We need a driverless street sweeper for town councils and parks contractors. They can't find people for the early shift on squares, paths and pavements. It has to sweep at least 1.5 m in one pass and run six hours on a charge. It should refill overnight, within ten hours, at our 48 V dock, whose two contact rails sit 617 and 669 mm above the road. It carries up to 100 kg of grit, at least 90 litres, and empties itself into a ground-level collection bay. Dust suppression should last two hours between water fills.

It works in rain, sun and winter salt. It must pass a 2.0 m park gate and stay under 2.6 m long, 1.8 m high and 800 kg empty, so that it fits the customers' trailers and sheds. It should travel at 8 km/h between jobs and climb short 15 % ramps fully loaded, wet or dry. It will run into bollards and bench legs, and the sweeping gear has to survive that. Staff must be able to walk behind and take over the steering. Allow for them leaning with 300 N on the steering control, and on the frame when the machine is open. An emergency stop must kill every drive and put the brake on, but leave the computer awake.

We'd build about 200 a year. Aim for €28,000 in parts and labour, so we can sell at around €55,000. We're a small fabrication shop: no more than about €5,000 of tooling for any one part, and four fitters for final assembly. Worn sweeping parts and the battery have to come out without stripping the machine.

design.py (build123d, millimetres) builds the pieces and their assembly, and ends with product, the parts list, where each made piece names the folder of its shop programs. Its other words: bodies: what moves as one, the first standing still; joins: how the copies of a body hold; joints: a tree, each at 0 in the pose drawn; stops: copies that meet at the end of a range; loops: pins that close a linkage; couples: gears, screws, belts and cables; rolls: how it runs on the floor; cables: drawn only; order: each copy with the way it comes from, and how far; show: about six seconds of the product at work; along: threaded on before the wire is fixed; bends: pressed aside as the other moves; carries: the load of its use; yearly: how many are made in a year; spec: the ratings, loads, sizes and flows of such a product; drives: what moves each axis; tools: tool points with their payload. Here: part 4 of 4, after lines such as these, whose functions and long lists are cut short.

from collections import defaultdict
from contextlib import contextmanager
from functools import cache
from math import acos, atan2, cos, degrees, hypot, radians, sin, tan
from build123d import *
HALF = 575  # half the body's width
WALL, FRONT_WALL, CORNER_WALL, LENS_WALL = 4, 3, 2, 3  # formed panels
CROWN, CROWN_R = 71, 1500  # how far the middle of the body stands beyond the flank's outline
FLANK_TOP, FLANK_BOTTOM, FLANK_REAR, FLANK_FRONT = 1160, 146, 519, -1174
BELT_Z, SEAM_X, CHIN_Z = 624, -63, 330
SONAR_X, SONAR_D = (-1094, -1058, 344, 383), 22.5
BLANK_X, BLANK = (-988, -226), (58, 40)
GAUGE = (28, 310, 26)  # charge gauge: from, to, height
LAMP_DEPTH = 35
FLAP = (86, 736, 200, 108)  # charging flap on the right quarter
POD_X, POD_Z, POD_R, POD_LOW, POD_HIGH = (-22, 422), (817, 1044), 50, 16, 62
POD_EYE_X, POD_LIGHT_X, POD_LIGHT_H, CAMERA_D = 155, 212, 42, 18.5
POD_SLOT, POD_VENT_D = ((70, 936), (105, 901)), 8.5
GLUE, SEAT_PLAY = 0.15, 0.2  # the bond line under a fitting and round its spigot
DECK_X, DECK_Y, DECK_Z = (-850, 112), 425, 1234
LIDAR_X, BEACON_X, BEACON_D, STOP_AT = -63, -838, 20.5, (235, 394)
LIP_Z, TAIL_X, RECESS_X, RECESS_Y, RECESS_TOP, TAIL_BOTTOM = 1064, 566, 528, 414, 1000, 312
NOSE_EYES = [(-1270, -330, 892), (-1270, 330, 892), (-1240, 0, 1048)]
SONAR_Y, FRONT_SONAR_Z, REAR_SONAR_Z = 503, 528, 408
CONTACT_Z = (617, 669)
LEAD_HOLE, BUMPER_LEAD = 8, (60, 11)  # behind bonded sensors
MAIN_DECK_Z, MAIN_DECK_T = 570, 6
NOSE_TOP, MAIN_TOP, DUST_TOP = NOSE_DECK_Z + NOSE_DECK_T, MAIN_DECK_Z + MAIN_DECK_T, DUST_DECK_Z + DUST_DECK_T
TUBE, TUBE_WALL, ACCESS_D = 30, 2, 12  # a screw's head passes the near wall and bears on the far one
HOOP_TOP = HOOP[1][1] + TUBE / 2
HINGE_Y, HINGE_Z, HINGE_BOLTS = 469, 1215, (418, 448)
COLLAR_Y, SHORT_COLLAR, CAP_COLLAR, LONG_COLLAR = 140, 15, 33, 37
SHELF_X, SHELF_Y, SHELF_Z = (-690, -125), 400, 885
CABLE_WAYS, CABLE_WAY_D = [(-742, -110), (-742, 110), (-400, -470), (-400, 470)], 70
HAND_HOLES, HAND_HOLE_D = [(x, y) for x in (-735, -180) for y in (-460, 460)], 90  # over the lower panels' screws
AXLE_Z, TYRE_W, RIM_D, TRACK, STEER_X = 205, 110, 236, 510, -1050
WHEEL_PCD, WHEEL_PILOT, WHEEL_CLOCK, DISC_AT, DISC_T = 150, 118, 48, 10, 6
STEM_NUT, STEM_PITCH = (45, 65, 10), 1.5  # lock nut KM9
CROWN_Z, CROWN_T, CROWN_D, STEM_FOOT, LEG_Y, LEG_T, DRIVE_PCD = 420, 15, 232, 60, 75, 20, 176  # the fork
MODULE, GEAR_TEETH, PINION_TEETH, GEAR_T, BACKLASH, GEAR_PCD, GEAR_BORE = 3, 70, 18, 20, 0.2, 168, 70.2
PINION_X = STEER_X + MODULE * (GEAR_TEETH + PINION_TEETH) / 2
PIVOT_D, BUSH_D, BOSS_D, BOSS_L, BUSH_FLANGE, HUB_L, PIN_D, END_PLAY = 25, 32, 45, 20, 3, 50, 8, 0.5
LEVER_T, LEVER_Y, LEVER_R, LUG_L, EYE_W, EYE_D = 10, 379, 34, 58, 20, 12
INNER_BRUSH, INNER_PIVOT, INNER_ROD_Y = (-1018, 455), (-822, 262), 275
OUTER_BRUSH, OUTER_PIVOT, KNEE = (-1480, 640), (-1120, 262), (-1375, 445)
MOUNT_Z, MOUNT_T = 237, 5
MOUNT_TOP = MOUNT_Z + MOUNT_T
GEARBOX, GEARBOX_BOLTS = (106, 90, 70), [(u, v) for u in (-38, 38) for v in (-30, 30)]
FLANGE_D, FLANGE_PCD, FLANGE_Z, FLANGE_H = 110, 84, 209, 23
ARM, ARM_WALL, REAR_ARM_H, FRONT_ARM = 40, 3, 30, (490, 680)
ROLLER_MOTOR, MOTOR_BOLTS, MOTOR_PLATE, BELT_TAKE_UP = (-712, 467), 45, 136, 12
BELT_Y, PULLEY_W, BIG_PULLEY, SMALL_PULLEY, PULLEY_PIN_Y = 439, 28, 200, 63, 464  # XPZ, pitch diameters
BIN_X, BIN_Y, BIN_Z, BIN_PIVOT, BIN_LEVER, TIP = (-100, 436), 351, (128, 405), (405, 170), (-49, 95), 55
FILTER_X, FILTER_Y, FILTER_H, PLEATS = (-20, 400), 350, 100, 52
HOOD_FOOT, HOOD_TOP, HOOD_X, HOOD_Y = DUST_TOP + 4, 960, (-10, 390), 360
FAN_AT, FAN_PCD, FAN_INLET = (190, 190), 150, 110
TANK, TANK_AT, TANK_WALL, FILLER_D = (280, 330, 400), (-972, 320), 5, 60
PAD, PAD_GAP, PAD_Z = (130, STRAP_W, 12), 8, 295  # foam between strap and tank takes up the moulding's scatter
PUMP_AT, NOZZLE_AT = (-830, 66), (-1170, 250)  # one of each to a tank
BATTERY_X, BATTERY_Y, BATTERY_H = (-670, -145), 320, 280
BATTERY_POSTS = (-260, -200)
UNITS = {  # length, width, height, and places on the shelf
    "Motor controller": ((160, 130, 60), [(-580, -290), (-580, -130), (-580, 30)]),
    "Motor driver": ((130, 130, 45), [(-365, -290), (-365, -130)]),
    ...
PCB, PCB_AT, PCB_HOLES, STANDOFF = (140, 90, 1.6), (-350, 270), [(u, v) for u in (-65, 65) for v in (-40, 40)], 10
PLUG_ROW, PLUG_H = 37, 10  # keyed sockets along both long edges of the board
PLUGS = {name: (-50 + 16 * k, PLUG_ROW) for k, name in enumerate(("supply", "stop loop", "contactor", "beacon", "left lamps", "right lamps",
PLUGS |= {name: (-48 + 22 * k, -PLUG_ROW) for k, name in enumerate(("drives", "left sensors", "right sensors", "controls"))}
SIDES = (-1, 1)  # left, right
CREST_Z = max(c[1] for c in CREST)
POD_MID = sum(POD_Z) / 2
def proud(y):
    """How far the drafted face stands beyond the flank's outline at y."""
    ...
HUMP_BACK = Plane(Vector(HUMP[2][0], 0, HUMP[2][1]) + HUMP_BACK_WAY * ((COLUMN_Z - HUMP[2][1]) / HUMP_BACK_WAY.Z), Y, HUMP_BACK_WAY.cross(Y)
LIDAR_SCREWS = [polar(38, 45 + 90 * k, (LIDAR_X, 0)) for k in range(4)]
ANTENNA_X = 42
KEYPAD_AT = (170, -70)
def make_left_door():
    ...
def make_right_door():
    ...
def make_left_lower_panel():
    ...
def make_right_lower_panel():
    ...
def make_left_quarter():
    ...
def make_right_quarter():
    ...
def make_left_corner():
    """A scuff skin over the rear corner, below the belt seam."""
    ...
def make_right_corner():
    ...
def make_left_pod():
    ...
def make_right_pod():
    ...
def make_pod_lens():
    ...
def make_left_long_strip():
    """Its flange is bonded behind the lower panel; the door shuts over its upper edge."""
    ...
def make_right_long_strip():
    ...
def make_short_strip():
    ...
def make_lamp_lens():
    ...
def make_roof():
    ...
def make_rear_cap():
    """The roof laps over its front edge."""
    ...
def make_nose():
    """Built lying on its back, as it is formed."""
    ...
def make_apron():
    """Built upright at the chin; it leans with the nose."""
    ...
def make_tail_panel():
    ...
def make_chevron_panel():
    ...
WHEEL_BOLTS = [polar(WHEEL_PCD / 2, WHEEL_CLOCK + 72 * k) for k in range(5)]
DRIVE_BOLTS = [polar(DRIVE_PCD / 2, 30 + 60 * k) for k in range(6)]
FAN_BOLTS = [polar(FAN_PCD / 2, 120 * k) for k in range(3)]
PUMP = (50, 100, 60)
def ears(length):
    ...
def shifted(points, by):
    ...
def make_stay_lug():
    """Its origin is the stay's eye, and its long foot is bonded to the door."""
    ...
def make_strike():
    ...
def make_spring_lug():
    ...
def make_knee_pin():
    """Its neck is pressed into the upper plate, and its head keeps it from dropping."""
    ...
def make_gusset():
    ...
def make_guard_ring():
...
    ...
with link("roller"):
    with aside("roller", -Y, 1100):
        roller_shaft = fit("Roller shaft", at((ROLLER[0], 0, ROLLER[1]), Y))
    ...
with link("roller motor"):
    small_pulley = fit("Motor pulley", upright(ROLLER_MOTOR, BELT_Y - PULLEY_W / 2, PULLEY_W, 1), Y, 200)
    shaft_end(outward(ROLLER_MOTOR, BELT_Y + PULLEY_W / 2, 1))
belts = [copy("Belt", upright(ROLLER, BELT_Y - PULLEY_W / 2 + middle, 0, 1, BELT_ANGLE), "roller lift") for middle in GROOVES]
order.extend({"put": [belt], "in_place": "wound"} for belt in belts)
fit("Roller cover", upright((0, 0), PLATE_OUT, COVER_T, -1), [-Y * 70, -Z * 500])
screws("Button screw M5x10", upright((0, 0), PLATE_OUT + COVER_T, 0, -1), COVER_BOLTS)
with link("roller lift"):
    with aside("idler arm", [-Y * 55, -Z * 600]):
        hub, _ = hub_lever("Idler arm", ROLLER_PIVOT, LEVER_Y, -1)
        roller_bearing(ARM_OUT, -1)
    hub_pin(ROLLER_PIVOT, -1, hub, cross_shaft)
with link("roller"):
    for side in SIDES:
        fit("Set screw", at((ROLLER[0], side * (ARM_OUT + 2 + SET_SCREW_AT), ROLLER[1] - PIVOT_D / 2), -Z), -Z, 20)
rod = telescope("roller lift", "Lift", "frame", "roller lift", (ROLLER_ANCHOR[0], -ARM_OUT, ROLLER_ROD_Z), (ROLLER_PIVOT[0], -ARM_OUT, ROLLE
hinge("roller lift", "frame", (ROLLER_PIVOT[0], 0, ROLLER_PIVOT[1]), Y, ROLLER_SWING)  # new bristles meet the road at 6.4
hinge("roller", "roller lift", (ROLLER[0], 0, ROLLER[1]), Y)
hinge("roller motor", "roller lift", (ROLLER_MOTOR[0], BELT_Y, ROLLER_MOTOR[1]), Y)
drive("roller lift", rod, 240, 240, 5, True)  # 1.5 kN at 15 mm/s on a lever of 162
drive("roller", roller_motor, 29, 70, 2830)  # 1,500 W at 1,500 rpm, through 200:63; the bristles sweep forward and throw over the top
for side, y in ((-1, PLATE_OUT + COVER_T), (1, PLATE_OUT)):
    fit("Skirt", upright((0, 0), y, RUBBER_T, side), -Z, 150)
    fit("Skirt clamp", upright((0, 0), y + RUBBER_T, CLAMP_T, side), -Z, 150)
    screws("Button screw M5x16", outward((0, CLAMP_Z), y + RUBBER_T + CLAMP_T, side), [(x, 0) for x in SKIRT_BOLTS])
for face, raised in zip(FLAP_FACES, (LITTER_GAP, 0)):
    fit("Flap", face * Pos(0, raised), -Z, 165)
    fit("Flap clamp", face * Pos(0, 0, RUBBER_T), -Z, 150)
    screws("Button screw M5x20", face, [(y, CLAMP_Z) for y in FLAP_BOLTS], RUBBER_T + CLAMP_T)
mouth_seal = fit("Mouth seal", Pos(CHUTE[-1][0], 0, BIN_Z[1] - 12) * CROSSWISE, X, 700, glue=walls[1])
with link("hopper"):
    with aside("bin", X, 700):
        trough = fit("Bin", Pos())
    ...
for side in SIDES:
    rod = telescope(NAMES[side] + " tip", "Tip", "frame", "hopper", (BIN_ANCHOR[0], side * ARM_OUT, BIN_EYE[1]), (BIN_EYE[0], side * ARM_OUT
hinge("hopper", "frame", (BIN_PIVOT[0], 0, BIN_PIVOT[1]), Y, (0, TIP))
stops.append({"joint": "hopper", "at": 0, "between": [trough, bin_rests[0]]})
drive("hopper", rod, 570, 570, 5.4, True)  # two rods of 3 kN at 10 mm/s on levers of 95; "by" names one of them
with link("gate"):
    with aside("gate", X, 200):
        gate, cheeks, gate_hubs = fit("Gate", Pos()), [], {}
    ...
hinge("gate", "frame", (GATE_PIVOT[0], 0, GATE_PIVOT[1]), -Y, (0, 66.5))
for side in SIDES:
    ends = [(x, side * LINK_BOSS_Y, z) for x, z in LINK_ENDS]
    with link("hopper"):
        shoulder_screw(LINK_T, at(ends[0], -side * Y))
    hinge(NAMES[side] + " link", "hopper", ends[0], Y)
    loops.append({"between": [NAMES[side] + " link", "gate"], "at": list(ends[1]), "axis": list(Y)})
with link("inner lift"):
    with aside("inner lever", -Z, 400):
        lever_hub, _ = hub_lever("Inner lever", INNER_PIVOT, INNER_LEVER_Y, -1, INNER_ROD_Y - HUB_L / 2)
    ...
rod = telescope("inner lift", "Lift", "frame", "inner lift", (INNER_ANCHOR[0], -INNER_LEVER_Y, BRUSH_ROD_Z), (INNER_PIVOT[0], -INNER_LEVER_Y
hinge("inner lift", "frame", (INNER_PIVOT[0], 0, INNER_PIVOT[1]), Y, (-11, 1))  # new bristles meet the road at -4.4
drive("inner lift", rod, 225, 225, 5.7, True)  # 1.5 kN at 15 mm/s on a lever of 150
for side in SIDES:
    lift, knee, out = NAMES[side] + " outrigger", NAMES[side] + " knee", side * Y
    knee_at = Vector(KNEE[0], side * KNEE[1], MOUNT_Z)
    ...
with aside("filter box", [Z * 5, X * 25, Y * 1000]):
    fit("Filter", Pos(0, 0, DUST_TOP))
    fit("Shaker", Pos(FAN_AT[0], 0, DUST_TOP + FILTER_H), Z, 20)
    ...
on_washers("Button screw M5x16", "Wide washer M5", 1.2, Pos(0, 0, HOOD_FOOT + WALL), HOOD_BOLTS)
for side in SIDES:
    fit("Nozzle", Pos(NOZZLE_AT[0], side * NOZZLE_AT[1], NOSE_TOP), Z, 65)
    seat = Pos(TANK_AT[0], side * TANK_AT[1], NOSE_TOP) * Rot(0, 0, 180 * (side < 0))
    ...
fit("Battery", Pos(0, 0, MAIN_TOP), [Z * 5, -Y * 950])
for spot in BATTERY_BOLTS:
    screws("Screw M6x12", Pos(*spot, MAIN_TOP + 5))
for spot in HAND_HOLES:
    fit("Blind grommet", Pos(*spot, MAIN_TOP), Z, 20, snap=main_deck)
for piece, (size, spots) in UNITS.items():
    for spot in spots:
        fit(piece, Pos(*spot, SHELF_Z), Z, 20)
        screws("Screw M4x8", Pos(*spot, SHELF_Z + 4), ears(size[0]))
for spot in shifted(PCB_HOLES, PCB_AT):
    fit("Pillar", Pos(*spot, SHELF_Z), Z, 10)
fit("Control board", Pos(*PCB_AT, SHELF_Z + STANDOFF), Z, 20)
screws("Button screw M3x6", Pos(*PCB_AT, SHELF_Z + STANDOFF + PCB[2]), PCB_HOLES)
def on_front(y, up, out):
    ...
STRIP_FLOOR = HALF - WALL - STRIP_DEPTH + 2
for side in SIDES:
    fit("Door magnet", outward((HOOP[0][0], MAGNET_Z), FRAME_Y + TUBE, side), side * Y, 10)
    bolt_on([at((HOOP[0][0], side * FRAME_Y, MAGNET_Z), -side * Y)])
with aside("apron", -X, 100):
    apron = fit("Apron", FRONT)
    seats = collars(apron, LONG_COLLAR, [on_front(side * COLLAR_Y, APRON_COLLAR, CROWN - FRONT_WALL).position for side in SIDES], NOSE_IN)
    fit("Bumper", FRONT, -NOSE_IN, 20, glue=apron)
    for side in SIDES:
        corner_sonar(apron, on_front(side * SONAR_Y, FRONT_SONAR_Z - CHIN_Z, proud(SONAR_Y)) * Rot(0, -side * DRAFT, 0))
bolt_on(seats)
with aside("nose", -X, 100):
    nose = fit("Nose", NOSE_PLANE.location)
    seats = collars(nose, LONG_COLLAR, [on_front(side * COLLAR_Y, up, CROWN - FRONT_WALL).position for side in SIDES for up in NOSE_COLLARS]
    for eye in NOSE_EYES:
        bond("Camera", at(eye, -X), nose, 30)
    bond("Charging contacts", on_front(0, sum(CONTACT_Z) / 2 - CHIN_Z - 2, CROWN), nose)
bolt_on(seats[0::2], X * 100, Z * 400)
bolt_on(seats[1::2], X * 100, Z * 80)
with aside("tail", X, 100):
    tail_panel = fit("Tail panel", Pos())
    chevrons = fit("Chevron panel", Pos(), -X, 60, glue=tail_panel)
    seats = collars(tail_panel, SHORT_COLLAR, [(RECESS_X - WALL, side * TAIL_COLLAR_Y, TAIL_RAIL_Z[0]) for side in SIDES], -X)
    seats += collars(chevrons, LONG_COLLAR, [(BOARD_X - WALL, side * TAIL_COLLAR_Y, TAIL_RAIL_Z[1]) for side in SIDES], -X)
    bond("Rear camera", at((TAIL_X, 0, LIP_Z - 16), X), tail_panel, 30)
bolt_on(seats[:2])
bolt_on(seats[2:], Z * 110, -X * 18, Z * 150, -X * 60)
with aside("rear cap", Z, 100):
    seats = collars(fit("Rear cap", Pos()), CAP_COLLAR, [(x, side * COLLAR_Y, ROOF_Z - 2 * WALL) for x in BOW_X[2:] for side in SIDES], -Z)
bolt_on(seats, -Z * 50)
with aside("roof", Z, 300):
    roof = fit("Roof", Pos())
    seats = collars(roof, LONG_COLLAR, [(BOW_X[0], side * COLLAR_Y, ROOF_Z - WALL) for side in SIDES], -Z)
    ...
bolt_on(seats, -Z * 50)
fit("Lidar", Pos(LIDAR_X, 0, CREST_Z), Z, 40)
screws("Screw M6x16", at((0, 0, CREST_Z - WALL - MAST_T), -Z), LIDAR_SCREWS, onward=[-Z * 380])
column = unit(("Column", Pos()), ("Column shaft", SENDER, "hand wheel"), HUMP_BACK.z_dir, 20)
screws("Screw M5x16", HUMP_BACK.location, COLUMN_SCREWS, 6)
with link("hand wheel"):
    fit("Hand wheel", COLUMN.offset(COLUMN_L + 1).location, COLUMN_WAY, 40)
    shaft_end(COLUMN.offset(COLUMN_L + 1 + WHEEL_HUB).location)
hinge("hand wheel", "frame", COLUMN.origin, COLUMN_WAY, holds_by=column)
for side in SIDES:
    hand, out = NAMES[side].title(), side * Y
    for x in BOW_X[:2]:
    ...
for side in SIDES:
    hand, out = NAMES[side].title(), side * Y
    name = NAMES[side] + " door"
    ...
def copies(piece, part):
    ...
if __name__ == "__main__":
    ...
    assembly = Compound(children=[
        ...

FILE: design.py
        *copies("Gusset", make_gusset()),  # Gusset
        *copies("Spring lug", make_spring_lug()),  # Spring lug
        *copies("Guard ring", make_guard_ring()),  # Guard ring
        *copies("Knee pin", make_knee_pin()),  # Knee pin
        *copies("Stop pin", make_spring_pin(ARM + 2 * MOUNT_T)),  # Stop pin
        *copies("Gas spring case", make_strut_tube(96, 28)),  # Gas spring case
        *copies("Gas spring rod", make_rod(78, 10, 12)),  # Gas spring rod
        *copies("Filter", make_filter()),  # Filter
        *copies("Shaker", make_unit(*SHAKER)),  # Shaker
        *copies("Screw M4x12", make_screw("ISO4762", 4, 12)),  # Screw M4x12
        *copies("Filter hood", make_filter_hood()),  # Filter hood
        *copies("Hood grommet", make_grommet(8.5, WALL, 6, 15)),  # Hood grommet
        *copies("Fan", make_fan()),  # Fan
        *copies("Wide washer M5", make_ring(5.3, 15, 1.2)),  # Wide washer M5
        *copies("Screw M5x12", make_screw("ISO4762", 5, 12)),  # Screw M5x12
        *copies("Nozzle", make_nozzle()),  # Nozzle
        *copies("Tank", make_tank()),  # Tank
        *copies("Filler cap", make_grommet(FILLER_D, TANK_WALL, 50, 80, cap=13)),  # Filler cap
        *copies("Tank outlet", make_grommet(16, TANK_WALL, 6, 26, (9, 18))),  # Tank outlet
        *copies("Tank strap", make_tank_strap()),  # Tank strap
        *copies("Strap pad", make_pad(*PAD, 0)),  # Strap pad
        *copies("Button screw M6x10", make_screw("ISO7380", 6, 10)),  # Button screw M6x10
        *copies("Pump", make_unit(PUMP[1], PUMP[0], PUMP[2])),  # Pump
        *copies("Battery", make_battery()),  # Battery
        *copies("Screw M6x12", make_screw("ISO4762", 6, 12)),  # Screw M6x12
        *copies("Blind grommet", make_grommet(HAND_HOLE_D, MAIN_DECK_T, 82, 100, cap=1)),  # Blind grommet
        *copies("Motor controller", make_unit(*UNITS["Motor controller"][0], fins=True)),  # Motor controller
        *copies("Screw M4x8", make_screw("ISO4762", 4, 8)),  # Screw M4x8
        *copies("Motor driver", make_unit(*UNITS["Motor driver"][0], fins=True)),  # Motor driver
        *copies("Converter", make_unit(*UNITS["Converter"][0], fins=True)),  # Converter
        *copies("Computer", make_unit(*UNITS["Computer"][0], fins=True)),  # Computer
        *copies("Contactor", make_unit(*UNITS["Contactor"][0])),  # Contactor
        *copies("Main fuse", make_unit(*UNITS["Main fuse"][0])),  # Main fuse
        *copies("Isolator", make_unit(*UNITS["Isolator"][0])),  # Isolator
        *copies("Converter fuse", make_unit(*UNITS["Converter fuse"][0])),  # Converter fuse
        *copies("Fuse block", make_unit(*UNITS["Fuse block"][0])),  # Fuse block
        *copies("Brake relay", make_unit(*UNITS["Brake relay"][0])),  # Brake relay
        *copies("Pillar", make_pillar()),  # Pillar
        *copies("Control board", make_control_board()),  # Control board
        *copies("Button screw M3x6", make_screw("ISO7380", 3, 6)),  # Button screw M3x6
        *copies("Door magnet", make_magnet()),  # Door magnet
        *copies("Apron", make_apron()),  # Apron
        *copies("Long collar", make_collar(LONG_COLLAR)),  # Long collar
        *copies("Bumper", make_bumper()),  # Bumper
        *copies("Corner sonar", make_corner_sonar()),  # Corner sonar
        *copies("Nose", make_nose()),  # Nose
        *copies("Camera", make_plug(CAMERA_D - SEAT_PLAY, 22, 5, SENSOR_DEPTH)),  # Camera
        *copies("Charging contacts", make_contacts()),  # Charging contacts
        *copies("Tail panel", make_tail_panel()),  # Tail panel
        *copies("Chevron panel", make_chevron_panel()),  # Chevron panel
        *copies("Short collar", make_collar(SHORT_COLLAR)),  # Short collar
        *copies("Rear camera", make_plug(8, 22, 14, 10)),  # Rear camera
        *copies("Rear cap", make_rear_cap()),  # Rear cap
        *copies("Cap collar", make_collar(CAP_COLLAR)),  # Cap collar
        *copies("Roof", make_roof()),  # Roof
        *copies("Beacon", make_beacon()),  # Beacon
        *copies("Antenna", make_antenna()),  # Antenna
        *copies("Key pad", make_pad(96, 70, 2, 6, [(u, v) for u in (-30, 0, 30) for v in (-20, 0, 20)], (13, 2))),  # Key pad
        *copies("Stop label", make_ring(22.3, 50, 1)),  # Stop label
        *copies("Stop button", make_stop_button()),  # Stop button
        *copies("Stop button nut", make_slotted_nut(22, 32, 6)),  # Stop button nut
        *copies("Lidar", make_lidar()),  # Lidar
        *copies("Column", make_column()),  # Column
        *copies("Column shaft", make_motor_shaft(1, WHEEL_HUB)),  # Column shaft
        *copies("Screw M5x16", make_screw("ISO4762", 5, 16)),  # Screw M5x16
        *copies("Hand wheel", make_hand_wheel()),  # Hand wheel
        *copies("Hinge base", make_hinge_base()),  # Hinge base
        *copies("Hinge leaf", make_hinge_leaf()),  # Hinge leaf
        *copies("Left quarter", make_left_quarter()),  # Left quarter
        *copies("Left corner", make_left_corner()),  # Left corner
        *copies("Short strip", make_short_strip()),  # Short strip
        *copies("Sonar", make_plug(SONAR_D - SEAT_PLAY, 26, 2, SENSOR_DEPTH)),  # Sonar
        *copies("Charge gauge", make_gauge()),  # Charge gauge
        *copies("Left pod", make_left_pod()),  # Left pod
        *copies("Pod lens", make_pod_lens()),  # Pod lens
        *copies("Breather", make_breather()),  # Breather
        *copies("Vent cap", make_plug(POD_VENT_D - SEAT_PLAY, 20, 7, 7)),  # Vent cap
        *copies("Pod light", make_pad(160, 24, 6, 3)),  # Pod light
        *copies("Left lower panel", make_left_lower_panel()),  # Left lower panel
        *copies("Left long strip", make_left_long_strip()),  # Left long strip
        *copies("Side radar", make_side_radar()),  # Side radar
        *copies("Right quarter", make_right_quarter()),  # Right quarter
        *copies("Right corner", make_right_corner()),  # Right corner
        *copies("Right pod", make_right_pod()),  # Right pod
        *copies("Charge port", make_charge_port()),  # Charge port
        *copies("Right lower panel", make_right_lower_panel()),  # Right lower panel
        *copies("Right long strip", make_right_long_strip()),  # Right long strip
        *copies("Left door", make_left_door()),  # Left door
        *copies("Lamp lens", make_lamp_lens()),  # Lamp lens
        *copies("Door lamp", make_door_lamp()),  # Door lamp
        *copies("Strike", make_strike()),  # Strike
        *copies("Stay lug", make_stay_lug()),  # Stay lug
        *copies("Stay case", make_strut_tube(315, 16)),  # Stay case
        *copies("Stay rod", make_rod(340, 10, 12)),  # Stay rod
        *copies("Right door", make_right_door()),  # Right door
        *copies("Door handle", make_handle()),  # Door handle
    ])

STEEL, ZINC = "mild steel S235", "zinc steel"
WHITE, DARK, OPAL, RED = "#ecebf1 plastic", "#3f4048 plastic", "#ffffff plastic", "#d9434e rubber"
BLACK, GREY = "#2c2d32 paint", "#6a6b71 paint"


def male(d, start, end, pitch=None):
    return {"male": True, "d": d, "pitch": pitch or PITCH[d], "from": [0, 0, start], "to": [0, 0, end]}


def tapped(d, spots, start, end, pitch=None):
    return [{"male": False, "d": d, "pitch": pitch or PITCH[d], "from": [*spot, start], "to": [*spot, end]} for spot in spots]


def shaft_thread(neck, seat):
    return tapped(8, [(0, 0)], 0.5 - neck - seat, 20 - neck - seat)


# ---------------------------------------------------------------- cables and hoses
cables = []
LEAD, PLUS, HOSE = "black rubber", "red rubber", "#3a6ea5 rubber"


def cable(d, *way, finish=LEAD):
    """Straights with round corners; a body's name among the points says what carries those after it."""
    points, carriers, body = [], [], "frame"
    for item in way:
        if isinstance(item, str):
            body = item
        else:
            points.append(Vector(item))
            carriers.append(body)
    through, last = [], len(points) - 2
    for k, (a, b) in enumerate(zip(points, points[1:])):
        along, corner = (b - a).normalized(), min(4 * d, 0.45 * (b - a).length)
        for body, point in ((carriers[k], a + along * corner * (k > 0)), (carriers[k + 1], b - along * corner * (k < last))):
            through.append([body, [round(v, 1) for v in point], [round(v, 3) for v in along]])
    cables.append({"d": d, "finish": finish, "through": through})


def post(piece, k, end, v):
    """A terminal on top of a unit, at its front (-1) or rear (1) end."""
    (length, _, height), spots = UNITS[piece]
    return spots[k][0] + end * (length / 2 - 12), spots[k][1] + v, SHELF_Z + height


def socket(name, u=0):
    return PCB_AT[0] + PLUGS[name][0] + u, PCB_AT[1] + PLUGS[name][1], SHELF_Z + STANDOFF + PCB[2] + PLUG_H


def over(start, rise, *way):
    """Up from a terminal, across at that height above the shelf, and down to the next point."""
    return start, (*start[:2], SHELF_Z + rise), (*way[0][:2], SHELF_Z + rise), *way


def shaft_way(k, u, v, z):
    """Down through one of the main deck's four holes, off its middle, to the height z."""
    return CABLE_WAYS[k][0] + u, CABLE_WAYS[k][1] + v, z


def skin_point(y, z, out):
    return on_front(y, z - CHIN_Z, out).position


# Rails
#   48 V battery, 51.2 V, 230 Ah: 200 A main fuse, isolator, contactor, fuse block, and from its negative bar back to the battery; 35 mm2.
#   48 V drives, 160 A at peak, each on a pair from the fuse block: traction 125 A, 16 mm2; roller 60 A and both drivers 50 A, 6 mm2; steering 30 A, 2.5 mm2.
#   12 V, 12 A: the converter lies behind the isolator and its own 10 A fuse, ahead of the contactor. It feeds the computer (5 A) and
#   the control board (4 A, fused), and through these all sensors and lamps.
#   48 V charging, 30 A: docking contacts and inlet, each to a fused port of the battery's BMS; 6 mm2 pairs.
# Loads: driver, peak current, cable
#   Wheel drive with brake and encoder: controller 3 and, by way of the brake relay, its brake output, 130 A, 18 mm hybrid cable in a loop round the fork.
#   Roller motor with Hall sensors: controller 2, 85 A, 14 mm.  Steering motor with encoder: controller 1, 30 A, 10 mm.
#   Left brushes (9 A each), left outrigger, inner lift and roller lift (3 A), left tip rod (5 A), left fan (9 A), left pump (1 A): driver 1, 7 mm.
#   Right brushes, outrigger, tip rod, fan and pump, and the shaker: driver 2, 7 mm, the shaker's 6 mm.
#   Two stop buttons in series: board J2; they feed the coils of the contactor and the brake relay on J3, so a stop cuts all drives and the brake falls in.
#   Beacon: J4.  Door lamps and pod lights: J5, J6.  Bumper: J7.  CAN to computer, drivers and controllers: J8.
#   Sonars, radars and charge gauges: two daisy chains along each flank, 12 V and bus in one lead, J9, J10.  Steering sender and key pad: J11.
#   Lidar, antenna and six cameras: the computer's own ports.
# A lead that passes a joint is tied at the deck's grommet and at its motor, and its bow between them is the slack.
# Ties, sleeving and the hoses' ear clamps aren't drawn
TERMINAL_Z, CONTROLLER, DRIVER, FUSES = MAIN_TOP + BATTERY_H - 50, "Motor controller", "Motor driver", "Fuse block"
for x, start, bend, finish in ((BATTERY_POSTS[1], post("Main fuse", 0, 1, 0), (-135, -330), PLUS), (BATTERY_POSTS[0], post(FUSES, 0, 1, -10), (-262, 60), LEAD)):
    cable(11, start, *[(*spot, SHELF_Z + 150) for spot in (start[:2], bend, (x, -450))], (x, -450, TERMINAL_Z), (x, -BATTERY_Y - 18, TERMINAL_Z), finish=finish)
cable(11, *over(post("Main fuse", 0, -1, 0), 110, post("Isolator", 0, -1, 0)), finish=PLUS)
cable(11, *over(post("Isolator", 0, 1, -15), 185, post("Contactor", 0, 1, 20)), finish=PLUS)
cable(11, *over(post("Contactor", 0, -1, 15), 160, post(FUSES, 0, 1, 25)), finish=PLUS)
for k, (d, v) in enumerate(((10, -36), (14, -14), (18, 16))):
    cable(d, *over(post(FUSES, 0, -1, v), 100 + 20 * k, post(CONTROLLER, k, 1, 35)))
for k in (0, 1):
    cable(14, *over(post(FUSES, 0, 0.3 - 0.6 * k, -30), 100, post(DRIVER, k, 0.3 - 0.6 * k, 58)))
    cable(4, *over(post(CONTROLLER, k + 1, 0.8, -58), 80, post(CONTROLLER, k, 0.8, 58)))
cable(5, *over(post("Isolator", 0, 1, 20), 85, post("Converter fuse", 0, 1, 0)), finish=PLUS)
cable(5, *over(post("Converter fuse", 0, -1, 0), 80, post("Converter", 0, 1, -20)), finish=PLUS)
cable(5, *over(post(FUSES, 0, 1, -34), 80, post("Converter", 0, 1, 20)))
cable(7, *over(post("Converter", 0, -1, 8), 130, post("Computer", 0, 1, -80)))
cable(6, *over(post("Converter", 0, -1, 25), 80, socket("supply")))
cable(4, *over(socket("drives"), 100, post("Computer", 0, 1, -60)))
cable(4, *over(post("Computer", 0, 1, -45), 140, post(DRIVER, 1, 1, 25)))
cable(4, *over(post(DRIVER, 1, 1, -50), 85, post(DRIVER, 0, 1, 25)))
cable(4, *over(post(DRIVER, 0, 1, -60), 80, post(CONTROLLER, 0, 1, -60)))
cable(4, *over(socket("contactor", 2.2), 165, post("Contactor", 0, -1, -15)))
cable(4, *over(socket("contactor", -2.2), 150, post("Brake relay", 0, 1, 0)))
cable(4, *over(post("Brake relay", 0, -1, 0), 80, post(CONTROLLER, 2, -0.2, 58)))  # the brake's lead, to the relay and back
cable(14, skin_point(0, sum(CONTACT_Z) / 2, CROWN), (-1140, 0, sum(CONTACT_Z) / 2), (-1000, 65, 770), (BATTERY_X[0], 65, 770))
cable(14, (FLAP[0], HALF - 36, FLAP[1]), (FLAP[0], 460, FLAP[1]), (-200, 460, FLAP[1]), (-200, BATTERY_Y, FLAP[1]))

cable(18, *over(post(CONTROLLER, 2, -1, 45), 155, shaft_way(1, -12, -14, 400)), (-800, 290, 400), (-1000, 300, 400), "steering", (STEER_X, 185, 400), (STEER_X, 185, AXLE_Z + 55))
cable(14, *over(post(CONTROLLER, 1, -1, 45), 140, shaft_way(1, 16, -12, ROLLER_MOTOR[1])), "roller lift", (ROLLER_MOTOR[0], LEVER_Y - 200, ROLLER_MOTOR[1]))
cable(10, *over(post(CONTROLLER, 0, -1, 45), 110, (PINION_X, 0, NOSE_TOP + 225)))
MOTOR_Z = MOUNT_TOP + 46
for k, side in enumerate(SIDES):
    hand, lane = NAMES[side], iter(range(8))
    channel = lambda *way: over(post(DRIVER, k, -1, side * (48 - 14 * (n := next(lane)))), 165 + 8 * n - 4 * k, *way)
    cable(7, *channel(shaft_way(k, -2, side * 24, 446)), (-830, side * 200, 408), (-900, side * 190, 330), "inner lift", (-900, side * 265, MOTOR_Z), (INNER_BRUSH[0] + 41, side * 265, MOTOR_Z))
    cable(7, *channel(shaft_way(k, -18, side * 14, 445)), (-785, side * 175, 445), (-1130, side * 225, 445), (-1140, side * 320, OUTER_PIVOT[1]), hand + " outrigger", (-1230, side * 385, OUTER_PIVOT[1]), (-1325, side * 320, OUTER_PIVOT[1]),
          hand + " knee", (-1420, side * 385, OUTER_PIVOT[1]), (OUTER_BRUSH[0], side * 385, MOTOR_Z), (OUTER_BRUSH[0], side * (OUTER_BRUSH[1] - 205), MOTOR_Z))
    cable(7, *channel(shaft_way(2 + k, -16, -side * 16, 445)), (-800, side * 500, 445), hand + " outrigger case", (-956, side * 505, 385), (-956, side * (OUTER_LEVER_Y + 8), 385))
    cable(7, *channel(shaft_way(2 + k, 18, -side * 14, 470)), (134, side * 440, 470), hand + " tip case", (134, side * 397, 430), (134, side * 397, BIN_EYE[1] + 72))
    cable(7, *channel((60, side * FAN_AT[1], HOOD_TOP + 110)), (FAN_AT[0] - 50, side * FAN_AT[1], HOOD_TOP + 110))
    if side < 0:
        cable(7, *channel(shaft_way(0, -14, 14, 410)), (-900, -200, 410), "inner lift case", (-986, -225, 400), (-986, 28 - INNER_LEVER_Y, 400))
        cable(7, *channel(shaft_way(2, -16, -16, 490)), "roller lift case", (ROLLER_ANCHOR[0] - 36, -455, 490), (ROLLER_ANCHOR[0] - 36, -ARM_OUT - 28, 490))
    else:
        cable(6, *channel((-60, 0, HOOD_TOP + 50)), (FAN_AT[0], 0, HOOD_TOP + 50), (FAN_AT[0], 0, DUST_TOP + FILTER_H + SHAKER[2]))
    cable(7, *channel((PUMP_AT[0] + 10, side * (PUMP_AT[1] - 30), NOSE_TOP + PUMP[2])))

    y, trunk_y = side * SONAR_Y, side * 505
    sonar_backs = [(x, SENSOR_DEPTH, 4) for x in SONAR_X]  # place, depth, and half the way between its two leads
    radar_backs = [(x, RADAR_STUD, 1.8) for x in BLANK_X]
    chains = {-1: ([radar_backs[0], *sonar_backs[1::-1]], [(-1130, trunk_y, BELT_Z), (-1160, y, FRONT_SONAR_Z), skin_point(y, FRONT_SONAR_Z, proud(y))]),
              1: ([radar_backs[1], (sum(GAUGE[:2]) / 2, 0, 2.5), *sonar_backs[2:]], [(450, trunk_y, BELT_Z), (470, y, REAR_SONAR_Z), (FLANK_REAR + proud(y) + CORNER_WALL, y, REAR_SONAR_Z)])}
    for way, (sensors, last_leg) in chains.items():
        lead = over(socket(hand + " sensors", 2.5 * way), 215 + 4 * way, (-470 + 12 * way, trunk_y, BELT_Z))
        for x, depth, half in sensors:
            back = side * (STRIP_FLOOR - depth)
            cable(3, *lead, (x - way * half, trunk_y, BELT_Z), (x - way * half, back, BELT_Z))
            lead = (x + way * half, back, BELT_Z), (x + way * half, trunk_y, BELT_Z)
        cable(3, *lead, *last_leg)
    cable(4, *over(socket(hand + " lamps", -2.2), 255, (-512, side * 440, 1140))[:-1], (-800, side * 440, 1140), hand + " door", (-800, side * 480, 1195), (-800, side * 545, 1189), (-800, side * 565, 1165),
          (-800, side * 563, 1105), (-960, side * 505, 1080), (-1010, side * 505, 1000), (-1010, side * (HALF - LAMP_DEPTH - WALL - 10), 1000))
    cable(4, *over(socket(hand + " lamps", 2.2), 272, (305, side * 490, POD_MID)), (305, side * (HALF + POD_HIGH - WALL - 6), POD_MID))
    cable(4, *over(post("Computer", 0, 1, 20 + 8 * side), 245 + 3 * side, (POD_EYE_X, side * 470, POD_MID)), (POD_EYE_X, side * (HALF + POD_HIGH - SENSOR_DEPTH), POD_MID))

    barb_z = NOSE_TOP + OUTLET_Z
    cable(12, (TANK_AT[0], side * (TANK_AT[1] - TANK[1] / 2 - 18), barb_z), (TANK_AT[0], side * 90, barb_z), (PUMP_AT[0] - PUMP[0] / 2, side * 90, barb_z), finish=HOSE)
    cable(10, (PUMP_AT[0], side * 100, NOSE_TOP + PUMP[2]), (PUMP_AT[0], side * 100, 590), (-1140, side * 100, 590),
          (NOZZLE_AT[0], side * NOZZLE_AT[1], 590), (NOZZLE_AT[0], side * NOZZLE_AT[1], NOSE_TOP + 22), finish=HOSE)

STOP_ENDS = [[tuple((place * Pos(u, 0, -40)).position) for u in (-4, 4)] for place in places["Stop button"]]
cable(5, *over(socket("stop loop"), 205, STOP_ENDS[1][0]))
cable(5, STOP_ENDS[1][1], *[(STOP_AT[0] + 4, side * (12 - STOP_AT[1]), 1135) for side in SIDES], STOP_ENDS[0][1])
cable(4, *over(socket("beacon"), 265, (BEACON_X, 0, DECK_Z - 16)))
cable(4, *over(socket("bumper"), 115, (-770, 60, 930)), (-1160, 60, 930), (-1225, 60, 600), (-1225, 60, 380), *[skin_point(BUMPER_LEAD[0], CHIN_Z + BUMPER_LEAD[1], out) for out in (CROWN - 30, CROWN)])
cable(4, *over(socket("controls", -2.2), 215, (60, 0, 1200)), HUMP_BACK.offset(-70).origin, HUMP_BACK.origin)
cable(4, *over(socket("controls", 2.2), 207, (100, KEYPAD_AT[0], 1200)), HUMP_BACK.from_local_coords((*KEYPAD_AT, -70)), HUMP_BACK.from_local_coords((*KEYPAD_AT, 0)))
cable(7, *over(post("Computer", 0, 1, 50), 225, (LIDAR_X, 0, CREST_Z)))
cable(4, *over(post("Computer", 0, 1, 65), 238, (ANTENNA_X - 3, 0, CREST_Z)))
cable(4, *over(post("Computer", 0, 1, 80), 225, (460, 0, LIP_Z - 16)), (TAIL_X - 10, 0, LIP_Z - 16))
for k, (x, y, z) in enumerate(NOSE_EYES):
    cable(4, *over(post("Computer", 0, -1, 20 * k), 195 + 8 * k, (-1130, y, z)), (x + SENSOR_DEPTH, y, z))

product = {
    "name": "Autonomous street sweeper",
    "yearly": 200,
    "pieces": {
        "Left plate": {"folder": "left_plate", "material": STEEL, "finish": BLACK},
        "Shroud": {"folder": "shroud", "material": STEEL, "finish": BLACK},
        "Chute": {"folder": "chute", "material": STEEL, "finish": BLACK},
        "Bulkhead": {"folder": "bulkhead", "material": STEEL, "finish": BLACK},
        "Dust wall": {"folder": "dust_wall", "material": STEEL, "finish": BLACK},
        "Header": {"folder": "header", "material": STEEL, "finish": BLACK},
        "Right plate": {"folder": "right_plate", "material": STEEL, "finish": BLACK},
        "Nose deck": {"folder": "nose_deck", "material": "structural steel S355", "finish": BLACK},
        "Front rib": {"folder": "front_rib", "material": "structural steel S355", "finish": BLACK},
        "Side rib": {"folder": "side_rib", "material": "structural steel S355", "finish": BLACK},
        "Rib flange": {"folder": "rib_flange", "material": STEEL, "finish": BLACK},
        "Tank key": {"folder": "tank_key", "material": STEEL, "finish": BLACK},
        "Rear rib": {"folder": "rear_rib", "material": "structural steel S355", "finish": BLACK},
        "Nut bar": {"folder": "nut_bar", "material": STEEL, "finish": BLACK},
        "Main deck": {"folder": "main_deck", "material": STEEL, "finish": BLACK},
        "Dust deck": {"folder": "dust_deck", "material": STEEL, "finish": BLACK},
        "Shelf": {"folder": "shelf", "material": STEEL, "finish": BLACK},
        "Boss": {"folder": "boss", "material": STEEL, "finish": BLACK},
        "Bin rest": {"folder": "bin_rest", "material": STEEL, "finish": BLACK},
        "Axle post": {"folder": "axle_post", "material": STEEL, "finish": BLACK},
        "Stub axle": {"folder": "stub_axle", "material": "structural steel S355", "finish": BLACK},
        "Lug": {"folder": "lug", "material": STEEL, "finish": GREY},
        "Cheek": {"folder": "cheek", "material": STEEL, "finish": BLACK},
        "Left hoop": {"folder": "left_hoop", "material": STEEL, "finish": BLACK},
        "Left waist rail": {"folder": "left_waist_rail", "material": STEEL, "finish": BLACK},
        "Door post": {"folder": "door_post", "material": STEEL, "finish": BLACK},
        "Link boss": {"folder": "link_boss", "material": STEEL, "finish": BLACK},
        "Hanger": {"folder": "hanger", "material": STEEL, "finish": BLACK},
        "Nose post": {"folder": "nose_post", "material": STEEL, "finish": BLACK},
        "Right hoop": {"folder": "right_hoop", "material": STEEL, "finish": BLACK},
        "Right waist rail": {"folder": "right_waist_rail", "material": STEEL, "finish": BLACK},
        "Bow": {"folder": "bow", "material": STEEL, "finish": BLACK},
        "Tail rail": {"folder": "tail_rail", "material": STEEL, "finish": BLACK},
        "Mast": {"folder": "mast", "material": STEEL, "finish": BLACK},
        "Bush": {"folder": "bush", "material": "phosphor bronze", "finish": "bronze"},
        "Deck grommet": {"bought": "open grommet for a 70 hole in 6 plate", "finish": "black rubber", "grams": 20, "material": "rubber EPDM"},
        "Cable bush": {"bought": "flanged cable bush for a 20 hole", "finish": "black rubber", "grams": 1, "material": "rubber EPDM"},
        "Steering head": {"folder": "steering_head", "material": "structural steel S355", "finish": GREY},
        "Stem bearing cup": {"bought": "taper roller bearing 32010 50x80x20, greased, with Nilos ring", "finish": "steel", "grams": 185},
        "Stem bearing cone": {"bought": "taper roller bearing 32010 50x80x20, greased, with Nilos ring", "finish": "steel", "grams": 185},
        "Screw M10x20": {"bought": "ISO4762 M10x20"},
        "Steering motor": {"bought": "servo gearmotor 48 V 400 W with absolute encoder, planetary gearbox 30:1", "finish": BLACK, "grams": 4200},
        "Steering motor shaft": {"bought": "servo gearmotor 48 V 400 W with absolute encoder, planetary gearbox 30:1", "finish": "steel", "grams": 220, "threads": shaft_thread(NOSE_TOP - PINION_TOP, GEAR_T)},
        "Screw M8x20": {"bought": "ISO4762 M8x20"},
        "Pinion": {"folder": "pinion", "material": "steel C45", "finish": ZINC},
        "Wide washer M8": {"bought": "washer ISO 7093 M8", "finish": ZINC, "grams": 6, "material": STEEL},
        "Screw M8x16": {"bought": "ISO4762 M8x16"},
        "Fork crown": {"folder": "fork_crown", "material": "structural steel S355", "finish": BLACK},
        "Stem": {"folder": "stem", "material": "structural steel S355", "finish": BLACK},
        "Fork leg": {"folder": "fork_leg", "material": "structural steel S355", "finish": BLACK},
        "Steering gear": {"folder": "steering_gear", "material": "steel C45", "finish": ZINC},
        "Screw M8x35": {"bought": "ISO4762 M8x35"},
        "Wheel drive": {"bought": "wheel drive: motor 48 V 2200 W with encoder, spring-applied brake 35 N m and planetary gearbox 26:1", "finish": BLACK, "grams": 21000, "threads": tapped(10, DRIVE_BOLTS, -LEG_Y, 16 - LEG_Y)},
        "Wheel drive flange": {"bought": "wheel drive: motor 48 V 2200 W with encoder, spring-applied brake 35 N m and planetary gearbox 26:1", "finish": GREY, "grams": 6000, "threads": tapped(12, WHEEL_BOLTS, DISC_AT, -5)},
        "Screw M10x35": {"bought": "ISO4762 M10x35"},
        "Tyre": {"bought": "solid tyre 4.00-8 on steel rim", "finish": "#2b2c30 rubber", "grams": 9500, "material": "rubber NR"},
        "Rim": {"bought": "solid tyre 4.00-8 on steel rim", "finish": BLACK, "grams": 4000, "material": STEEL},
        "Wheel bolt M12x20": {"bought": "ISO4017 M12x20"},
        "Stem nut": {"bought": "lock nut KM9 M45x1.5, self-locking", "finish": ZINC, "grams": 120, "material": STEEL, "threads": tapped(STEM_NUT[0], [(0, 0)], STEM_NUT[2], 0, STEM_PITCH)},
        "Gear guard": {"folder": "gear_guard", "material": STEEL, "finish": BLACK},
        "Button screw M5x8": {"bought": "ISO7380 M5x8"},
        "Wheel hub": {"folder": "wheel_hub", "material": "structural steel S355", "finish": GREY},
        "Hub bearing cup": {"bought": "taper roller bearing 32006 30x55x17, greased, with Nilos ring", "finish": "steel", "grams": 85},
        "Hub bearing cone": {"bought": "taper roller bearing 32006 30x55x17, greased, with Nilos ring", "finish": "steel", "grams": 85},
        "Axle washer": {"bought": "ISO7089 M20"},
        "Axle nut": {"bought": "ISO7040 M20"},
        "Cross shaft": {"folder": "cross_shaft", "material": "steel C45", "finish": ZINC},
        "Hub": {"folder": "hub", "material": STEEL, "finish": BLACK},
        "Drive arm": {"folder": "drive_arm", "material": STEEL, "finish": BLACK},
        "Roller bearing": {"bought": "flange bearing unit UCFT205", "finish": GREY, "grams": 450},
        "Roller bearing insert": {"bought": "flange bearing unit UCFT205", "finish": "steel", "grams": 140, "threads": [{"male": False, "d": 6, "pitch": 1, "from": [18, 0, SET_SCREW_AT], "to": [PIVOT_D / 2, 0, SET_SCREW_AT]}]},
        "Screw M10x25": {"bought": "ISO4762 M10x25"},
        "Roller motor": {"bought": "brushless motor 48 V 1500 W 1500 rpm", "finish": BLACK, "grams": 8500, "threads": tapped(8, MOTOR_HOLES, 0, 13)},
        "Roller motor shaft": {"bought": "brushless motor 48 V 1500 W 1500 rpm", "finish": "steel", "grams": 290, "threads": shaft_thread(BELT_Y - PULLEY_W / 2 - LEVER_Y, PULLEY_W)},
        "Screw M8x25": {"bought": "ISO4762 M8x25"},
        "Cross pin": {"bought": "spring pin ISO 8752 8x40", "finish": ZINC, "grams": 10, "material": "spring steel"},
        "Drive pin": {"bought": "spring pin ISO 8752 8x80", "finish": ZINC, "grams": 20, "material": "spring steel"},
        "Roller shaft": {"folder": "roller_shaft", "material": "steel C45", "finish": ZINC},
        "Roller": {"bought": "roller broom 400 x 700, polypropylene bristles on a core", "finish": "#26272b plastic", "grams": 11000, "material": "PP"},
        "Roller spacer": {"folder": "roller_spacer", "material": STEEL, "finish": ZINC},
        "Roller pulley": {"folder": "roller_pulley", "material": "aluminium 6061-T6", "finish": "aluminium"},
        "Motor pulley": {"folder": "motor_pulley", "material": "steel C45", "finish": ZINC},
        "Belt": {"bought": "V-belt XPZ 1077, matched", "finish": "black rubber", "grams": 70, "material": "rubber CR"},
        "Roller cover": {"folder": "roller_cover", "material": STEEL, "finish": BLACK},
        "Button screw M5x10": {"bought": "ISO7380 M5x10"},
        "Idler arm": {"folder": "idler_arm", "material": STEEL, "finish": BLACK},
        "Set screw": {"bought": "set screw ISO 4026 M6x6", "finish": "blackened steel", "grams": 1, "material": "alloy steel 42CrMo4", "threads": [male(6, 0, 6)]},
        "Lift case": {"bought": "linear actuator 48 V 60 W 1500 N, stroke 50, self-locking, with limit switches and position feedback", "finish": BLACK, "grams": 950},
        "Lift rod": {"bought": "linear actuator 48 V 60 W 1500 N, stroke 50, self-locking, with limit switches and position feedback", "finish": "steel", "grams": 200},
        "Shoulder screw 12x20": {"bought": "shoulder screw ISO 7379 12x20 M10", "finish": ZINC, "grams": 45, "material": "alloy steel 42CrMo4", "threads": [male(10, 0, -16)]},
        "Skirt": {"folder": "skirt", "material": "rubber NR", "finish": RED},
        "Skirt clamp": {"folder": "skirt_clamp", "material": STEEL, "finish": GREY},
        "Button screw M5x16": {"bought": "ISO7380 M5x16"},
        "Flap": {"folder": "flap", "material": "rubber NR", "finish": RED},
        "Flap clamp": {"folder": "flap_clamp", "material": STEEL, "finish": GREY},
        "Button screw M5x20": {"bought": "ISO7380 M5x20"},
        "Mouth seal": {"bought": "self-adhesive EPDM sponge strip 20 x 15", "finish": "black foam", "grams": 30, "material": "foam"},
        "Bin": {"folder": "bin", "material": STEEL, "finish": BLACK},
        "Bin front": {"folder": "bin_front", "material": STEEL, "finish": BLACK},
        "Bin lip": {"folder": "bin_lip", "material": STEEL, "finish": BLACK},
        "Bin boss": {"folder": "bin_boss", "material": STEEL, "finish": BLACK},
        "Bin lever": {"folder": "bin_lever", "material": STEEL, "finish": BLACK},
        "Bin shaft": {"folder": "bin_shaft", "material": "steel C45", "finish": ZINC},
        "Tip case": {"bought": "linear actuator 48 V 100 W 3000 N, stroke 100, self-locking, with limit switches and position feedback", "finish": BLACK, "grams": 2400},
        "Tip rod": {"bought": "linear actuator 48 V 100 W 3000 N, stroke 100, self-locking, with limit switches and position feedback", "finish": "steel", "grams": 600},
        "Gate": {"folder": "gate", "material": STEEL, "finish": BLACK},
        "Gate cheek": {"folder": "gate_cheek", "material": STEEL, "finish": BLACK},
        "Gate rim": {"folder": "gate_rim", "material": STEEL, "finish": BLACK},
        "Gate lip": {"folder": "gate_lip", "material": STEEL, "finish": BLACK},
        "Gate seal": {"bought": "self-adhesive EPDM sponge gasket, 18 thick, cut to shape", "finish": "black foam", "grams": 75, "material": "foam"},
        "Link": {"folder": "link", "material": STEEL, "finish": ZINC},
        "Shoulder screw 12x12": {"bought": "shoulder screw ISO 7379 12x12 M10", "finish": ZINC, "grams": 37, "material": "alloy steel 42CrMo4", "threads": [male(10, 0, -16)]},
        "Pivot shaft": {"folder": "pivot_shaft", "material": "steel C45", "finish": ZINC},
        "Inner lever": {"folder": "inner_lever", "material": STEEL, "finish": GREY},
        "Inner arm": {"folder": "inner_arm", "material": STEEL, "finish": GREY},
        "Inner mount": {"folder": "inner_mount", "material": STEEL, "finish": GREY},
        "Brush motor": {"bought": "geared motor 48 V 140 W 80 rpm, worm gearbox 25:1, IP65", "finish": GREY, "grams": 5200, "threads": tapped(8, GEARBOX_BOLTS, 0, 16)},
        "Brush motor shaft": {"bought": "geared motor 48 V 140 W 80 rpm, worm gearbox 25:1, IP65", "finish": "steel", "grams": 180, "threads": shaft_thread(MOUNT_TOP - FLANGE_Z - FLANGE_H, FLANGE_H)},
        "Button screw M8x16": {"bought": "ISO7380 M8x16"},
        "Brush flange": {"folder": "brush_flange", "material": "aluminium 6061-T6", "finish": "aluminium"},
        "Side brush": {"bought": "side brush 470 mm, polypropylene bristles on a disc", "finish": "#26272b plastic", "grams": 1800, "material": "PP"},
        "Screw M6x16": {"bought": "ISO4762 M6x16"},
        "Outer lever": {"folder": "outer_lever", "material": STEEL, "finish": GREY},
        "Rear arm": {"folder": "rear_arm", "material": STEEL, "finish": GREY},
        "Knee sleeve": {"folder": "knee_sleeve", "material": "phosphor bronze", "finish": "bronze"},
        "Guard plate": {"folder": "guard_plate", "material": STEEL, "finish": BLACK},
        "Front arm": {"folder": "front_arm", "material": STEEL, "finish": GREY},
        "Knee plate": {"folder": "knee_plate", "material": STEEL, "finish": GREY},
        "Gusset": {"folder": "gusset", "material": STEEL, "finish": GREY},
        "Spring lug": {"folder": "spring_lug", "material": STEEL, "finish": GREY},
        "Guard ring": {"folder": "guard_ring", "material": STEEL, "finish": BLACK},
        "Knee pin": {"folder": "knee_pin", "material": "steel C45", "finish": ZINC},
        "Stop pin": {"bought": "spring pin ISO 8752 8x50", "finish": ZINC, "grams": 12, "material": "spring steel"},
        "Gas spring case": {"bought": "gas spring 28/10, stroke 40, 700 N", "finish": "#28525c paint", "grams": 180},
        "Gas spring rod": {"bought": "gas spring 28/10, stroke 40, 700 N", "finish": "blackened steel", "grams": 60},
        "Filter": {"bought": "pleated polyester panel filter 420 x 700 x 100, 5.9 m2", "finish": "#d8d4c6 plastic", "grams": 5500, "threads": tapped(4, shifted(ears(SHAKER[0]), (FAN_AT[0], 0)), FILTER_H, FILTER_H - 10)},
        "Shaker": {"bought": "vibration motor 48 V 40 W", "finish": GREY, "grams": 900},
        "Screw M4x12": {"bought": "ISO4762 M4x12"},
        "Filter hood": {"folder": "filter_hood", "material": "ASA", "finish": DARK},
        "Hood grommet": {"bought": "open grommet for an 8.5 hole in 4 sheet", "finish": "black rubber", "grams": 1, "material": "rubber EPDM"},
        "Fan": {"bought": "centrifugal fan 48 V 218 W with outlet guard", "finish": BLACK, "grams": 3800, "threads": tapped(5, FAN_BOLTS, 0, 12)},
        "Wide washer M5": {"bought": "washer ISO 7093 M5", "finish": ZINC, "grams": 1.5, "material": STEEL},
        "Screw M5x12": {"bought": "ISO4762 M5x12"},
        "Nozzle": {"bought": "flat spray nozzle M8, 0.2 l/min at 3 bar, with drip stop and hose barb", "finish": "stainless steel", "grams": 30, "threads": [male(8, 0, -10)]},
        "Tank": {"folder": "tank", "material": "HDPE", "finish": "white plastic"},
        "Filler cap": {"bought": "push-in vented filler cap 60", "finish": "black rubber", "grams": 60, "material": "rubber EPDM"},
        "Tank outlet": {"bought": "tank grommet 16 with strainer and hose barb", "finish": "black rubber", "grams": 20, "material": "rubber EPDM"},
        "Tank strap": {"folder": "tank_strap", "material": STEEL, "finish": BLACK},
        "Strap pad": {"bought": "self-adhesive EPDM sponge strip 30 x 12", "finish": "black foam", "grams": 7, "material": "foam"},
        "Button screw M6x10": {"bought": "ISO7380 M6x10"},
        "Pump": {"bought": "diaphragm water pump 48 V 20 W with bypass at 3 bar", "finish": BLACK, "grams": 700},
        "Battery": {"bought": "LiFePO4 battery 51.2 V 230 Ah with BMS protection, thermistors and fused charging ports", "finish": "#27496d paint", "grams": 100000},
        "Screw M6x12": {"bought": "ISO4762 M6x12"},
        "Blind grommet": {"bought": "blind grommet for a 90 hole in 6 plate", "finish": "black rubber", "grams": 45, "material": "rubber EPDM"},
        "Motor controller": {"bought": "brushless motor controller 48 V 150 A, CAN, with brake output", "finish": "aluminium", "grams": 1900},
        "Screw M4x8": {"bought": "ISO4762 M4x8"},
        "Motor driver": {"bought": "eight-channel DC motor driver 48 V 8 x 12 A, CAN", "finish": "aluminium", "grams": 900},
        "Converter": {"bought": "isolated DC-DC converter 48 V to 12 V 150 W", "finish": "aluminium", "grams": 700},
        "Computer": {"bought": "fanless navigation computer 12 V 60 W with inertial unit, satellite receiver, modem and Ethernet switch", "finish": BLACK, "grams": 2800},
        "Contactor": {"bought": "contactor 48 V 200 A with precharge, coil 12 V", "finish": "black plastic", "grams": 500},
        "Main fuse": {"bought": "fuse 58 V 200 A in holder", "finish": "black plastic", "grams": 150},
        "Isolator": {"bought": "battery isolator switch 48 V 250 A", "finish": "red plastic", "grams": 300},
        "Converter fuse": {"bought": "fuse 58 V 10 A in holder", "finish": "black plastic", "grams": 40},
        "Fuse block": {"bought": "covered fuse block 58 V with negative bar: 125, 60, 50, 50 and 30 A", "finish": "black plastic", "grams": 600},
        "Brake relay": {"bought": "relay 48 V 3 A with three normally open contacts and varistors, coil 12 V", "finish": "black plastic", "grams": 120},
        "Pillar": {"bought": "hexagon spacer M3 x 10, male and female", "finish": "brass", "grams": 2, "threads": [male(3, 0, -6), *tapped(3, [(0, 0)], STANDOFF, STANDOFF - 7)]},
        "Control board": {"folder": "control_board", "material": "FR4", "finish": "green plastic"},
        "Button screw M3x6": {"bought": "ISO7380 M3x6"},
        "Door magnet": {"bought": "pot magnet 25 x 13, M6, 120 N", "finish": ZINC, "grams": 42, "threads": tapped(6, [(0, 0)], 0, 11.5)},
        "Apron": {"folder": "apron", "material": "ASA", "finish": WHITE},
        "Long collar": {"bought": "bonding fastener M6, female, head 30, 37 high", "finish": "stainless steel", "grams": 40, "material": "stainless steel 304", "threads": tapped(6, [(0, 0)], LONG_COLLAR, LONG_COLLAR - 13)},
        "Bumper": {"bought": "pressure-sensitive safety edge 22 x 29", "finish": "#3a3b41 rubber", "grams": 600, "material": "rubber EPDM"},
        "Corner sonar": {"bought": "twin ultrasonic sensor 12 V 0.5 W, IP67", "finish": "#202124 plastic", "grams": 70},
        "Nose": {"folder": "nose", "material": "ASA", "finish": DARK},
        "Camera": {"bought": "camera 12 V 2 W, IP67", "finish": "#202124 plastic", "grams": 30},
        "Charging contacts": {"bought": "docking contact block 58 V 60 A, dead until docked", "finish": "#202124 plastic", "grams": 500},
        "Tail panel": {"folder": "tail_panel", "material": "ASA", "finish": WHITE},
        "Chevron panel": {"folder": "chevron_panel", "material": "ASA", "finish": DARK},
        "Short collar": {"bought": "bonding fastener M6, female, head 30, 15 high", "finish": "stainless steel", "grams": 18, "material": "stainless steel 304", "threads": tapped(6, [(0, 0)], SHORT_COLLAR, SHORT_COLLAR - 13)},
        "Rear camera": {"bought": "reversing camera 12 V 1 W, IP67", "finish": "#202124 plastic", "grams": 25},
        "Rear cap": {"folder": "rear_cap", "material": "ASA", "finish": WHITE},
        "Cap collar": {"bought": "bonding fastener M6, female, head 30, 33 high", "finish": "stainless steel", "grams": 36, "material": "stainless steel 304", "threads": tapped(6, [(0, 0)], CAP_COLLAR, CAP_COLLAR - 13)},
        "Roof": {"folder": "roof", "material": "ASA", "finish": DARK},
        "Beacon": {"bought": "LED beacon 12 V 5 W, amber", "finish": "#ff7a0a plastic", "grams": 150},
        "Antenna": {"bought": "satellite and 4G antenna, IP67", "finish": DARK, "grams": 350},
        "Key pad": {"bought": "sealed key pad 12 V, nine keys", "finish": "#202124 plastic", "grams": 60},
        "Stop label": {"bought": "yellow backing plate for a 22 mm stop button", "finish": "#f2c500 plastic", "grams": 3},
        "Stop button": {"bought": "emergency stop switch 22 mm, two NC contacts, 12 V 6 A", "finish": "#d0201c plastic", "grams": 50, "threads": [male(22, 0, -16, 1)]},
        "Stop button nut": {"bought": "panel nut M22x1", "finish": "#202124 plastic", "grams": 3, "threads": tapped(22, [(0, 0)], 6, 0, 1)},
        "Lidar": {"bought": "lidar, 32 lines, 12 V 12 W, IP67", "finish": "#1b1b26 plastic", "grams": 900, "threads": tapped(6, shifted(LIDAR_SCREWS, (-LIDAR_X, 0)), 0, 12)},
        "Column": {"bought": "steer-by-wire sender 12 V with encoder and friction brake 2 N m", "finish": "#202124 plastic", "grams": 700},
        "Column shaft": {"bought": "steer-by-wire sender 12 V with encoder and friction brake 2 N m", "finish": "steel", "grams": 150, "threads": shaft_thread(1, WHEEL_HUB)},
        "Screw M5x16": {"bought": "ISO4762 M5x16"},
        "Hand wheel": {"bought": "steering wheel 310 mm, foam over steel", "finish": "#202124 plastic", "grams": 900},
        "Hinge base": {"bought": "hinge 60 mm with stop at 80 degrees", "finish": BLACK, "grams": 150, "threads": tapped(6, [(0, y - HINGE_Y) for y in HINGE_BOLTS], HOOP_TOP + TUBE - HINGE_Z, HOOP_TOP + TUBE + 10 - HINGE_Z)},
        "Hinge leaf": {"bought": "hinge 60 mm with stop at 80 degrees", "finish": BLACK, "grams": 80},
        "Left quarter": {"folder": "left_quarter", "material": "ASA", "finish": WHITE},
        "Left corner": {"folder": "left_corner", "material": "ASA", "finish": WHITE},
        "Short strip": {"folder": "short_strip", "material": "ASA", "finish": DARK},
        "Sonar": {"bought": "ultrasonic sensor 12 V 0.3 W, IP67", "finish": "#202124 plastic", "grams": 20},
        "Charge gauge": {"bought": "LED charge gauge 12 V 1 W", "finish": "#c9f5c0 plastic", "grams": 25},
        "Left pod": {"folder": "left_pod", "material": "ASA", "finish": DARK},
        "Pod lens": {"folder": "pod_lens", "material": "PC", "finish": OPAL},
        "Breather": {"bought": "breather plug 8 mm with membrane", "finish": "#202124 plastic", "grams": 1},
        "Vent cap": {"bought": "rain cap 8 mm with membrane", "finish": "#202124 plastic", "grams": 2},
        "Pod light": {"bought": "LED strip lamp 12 V 3 W", "finish": OPAL, "grams": 30},
        "Left lower panel": {"folder": "left_lower_panel", "material": "ASA", "finish": WHITE},
        "Left long strip": {"folder": "left_long_strip", "material": "ASA", "finish": DARK},
        "Side radar": {"bought": "radar sensor pad 12 V 1 W", "finish": DARK, "grams": 15},
        "Right quarter": {"folder": "right_quarter", "material": "ASA", "finish": WHITE},
        "Right corner": {"folder": "right_corner", "material": "ASA", "finish": WHITE},
        "Right pod": {"folder": "right_pod", "material": "ASA", "finish": DARK},
        "Charge port": {"bought": "charging inlet 58 V 60 A behind a flap", "finish": WHITE, "grams": 450},
        "Right lower panel": {"folder": "right_lower_panel", "material": "ASA", "finish": WHITE},
        "Right long strip": {"folder": "right_long_strip", "material": "ASA", "finish": DARK},
        "Left door": {"folder": "left_door", "material": "ASA", "finish": WHITE},
        "Lamp lens": {"folder": "lamp_lens", "material": "acrylic", "finish": OPAL},
        "Door lamp": {"bought": "LED panel lamp 12 V 5 W", "finish": OPAL, "grams": 120},
        "Strike": {"folder": "strike", "material": STEEL, "finish": ZINC},
        "Stay lug": {"folder": "stay_lug", "material": STEEL, "finish": ZINC},
        "Stay case": {"bought": "telescopic lid stay, stroke 207, latches when fully out, holds 500 N", "finish": ZINC, "grams": 260},
        "Stay rod": {"bought": "telescopic lid stay, stroke 207, latches when fully out, holds 500 N", "finish": ZINC, "grams": 220},
        "Right door": {"folder": "right_door", "material": "ASA", "finish": WHITE},
        "Door handle": {"bought": "flush pull handle 166 x 38", "finish": "#202124 plastic", "grams": 90},
    },
    "bodies": bodies,
    "joins": joins,
    "joints": joints,
    "stops": stops,
    "loops": loops,
    "couples": [
        {"follows": "pinion", "drive": "steering", "ratio": -GEAR_TEETH / PINION_TEETH, "between": [pinion, gear]},
        {"follows": "roller motor", "drive": "roller", "between": [small_pulley, big_pulley], "belt": belts[0]},
    ],
    "drives": drives,
    "rolls": {"along": [-1, 0, 0], "wheels": wheels, "driven_by": "front wheel"},
    "cables": cables,
    "order": order,
    "bends": [[mouth_seal, bin_lip], [gate_seal, trough]],
    "tools": [{"on": trough, "at": [sum(BIN_X) / 2, 0, sum(BIN_Z) / 2], "payload_kg": 100}],
    "carries": [{"on": [trough], "newtons": 1000}],
    "show": [
        {"move": {"inner lift": -4.4, "left outrigger": -3.1, "right outrigger": -3.1, "roller lift": 6.5}, "seconds": 0.8},
        {"move": {"front wheel": 200, "roller": 1440, "left inner brush": 480, "right inner brush": 480, "left outer brush": 480, "right outer brush": 480}, "seconds": 2, "steady": True},
        {"move": {"steering": 60, "hand wheel": 180, "inner lift": 0, "left outrigger": 0, "right outrigger": 0, "roller lift": 0}, "seconds": 1},
        {"move": {"hopper": TIP, "steering": 0, "hand wheel": 0}, "seconds": 1.4},
        {"move": {"hopper": 0}, "seconds": 1},
    ],
    "spec": {"grams": 680000, "size": [2310, None, 1585], "volts": 48, "run_hours": 6,
             "flows": [{"of": "water", "bar": 0.04, "in": [TANK_AT[0], side * (TANK_AT[1] + FILLER_Y), NOSE_TOP + TANK[2] - 20],
                        "out": [TANK_AT[0], side * (TANK_AT[1] - TANK[1] / 2), NOSE_TOP + OUTLET_Z], "bore": 6} for side in SIDES]},
}
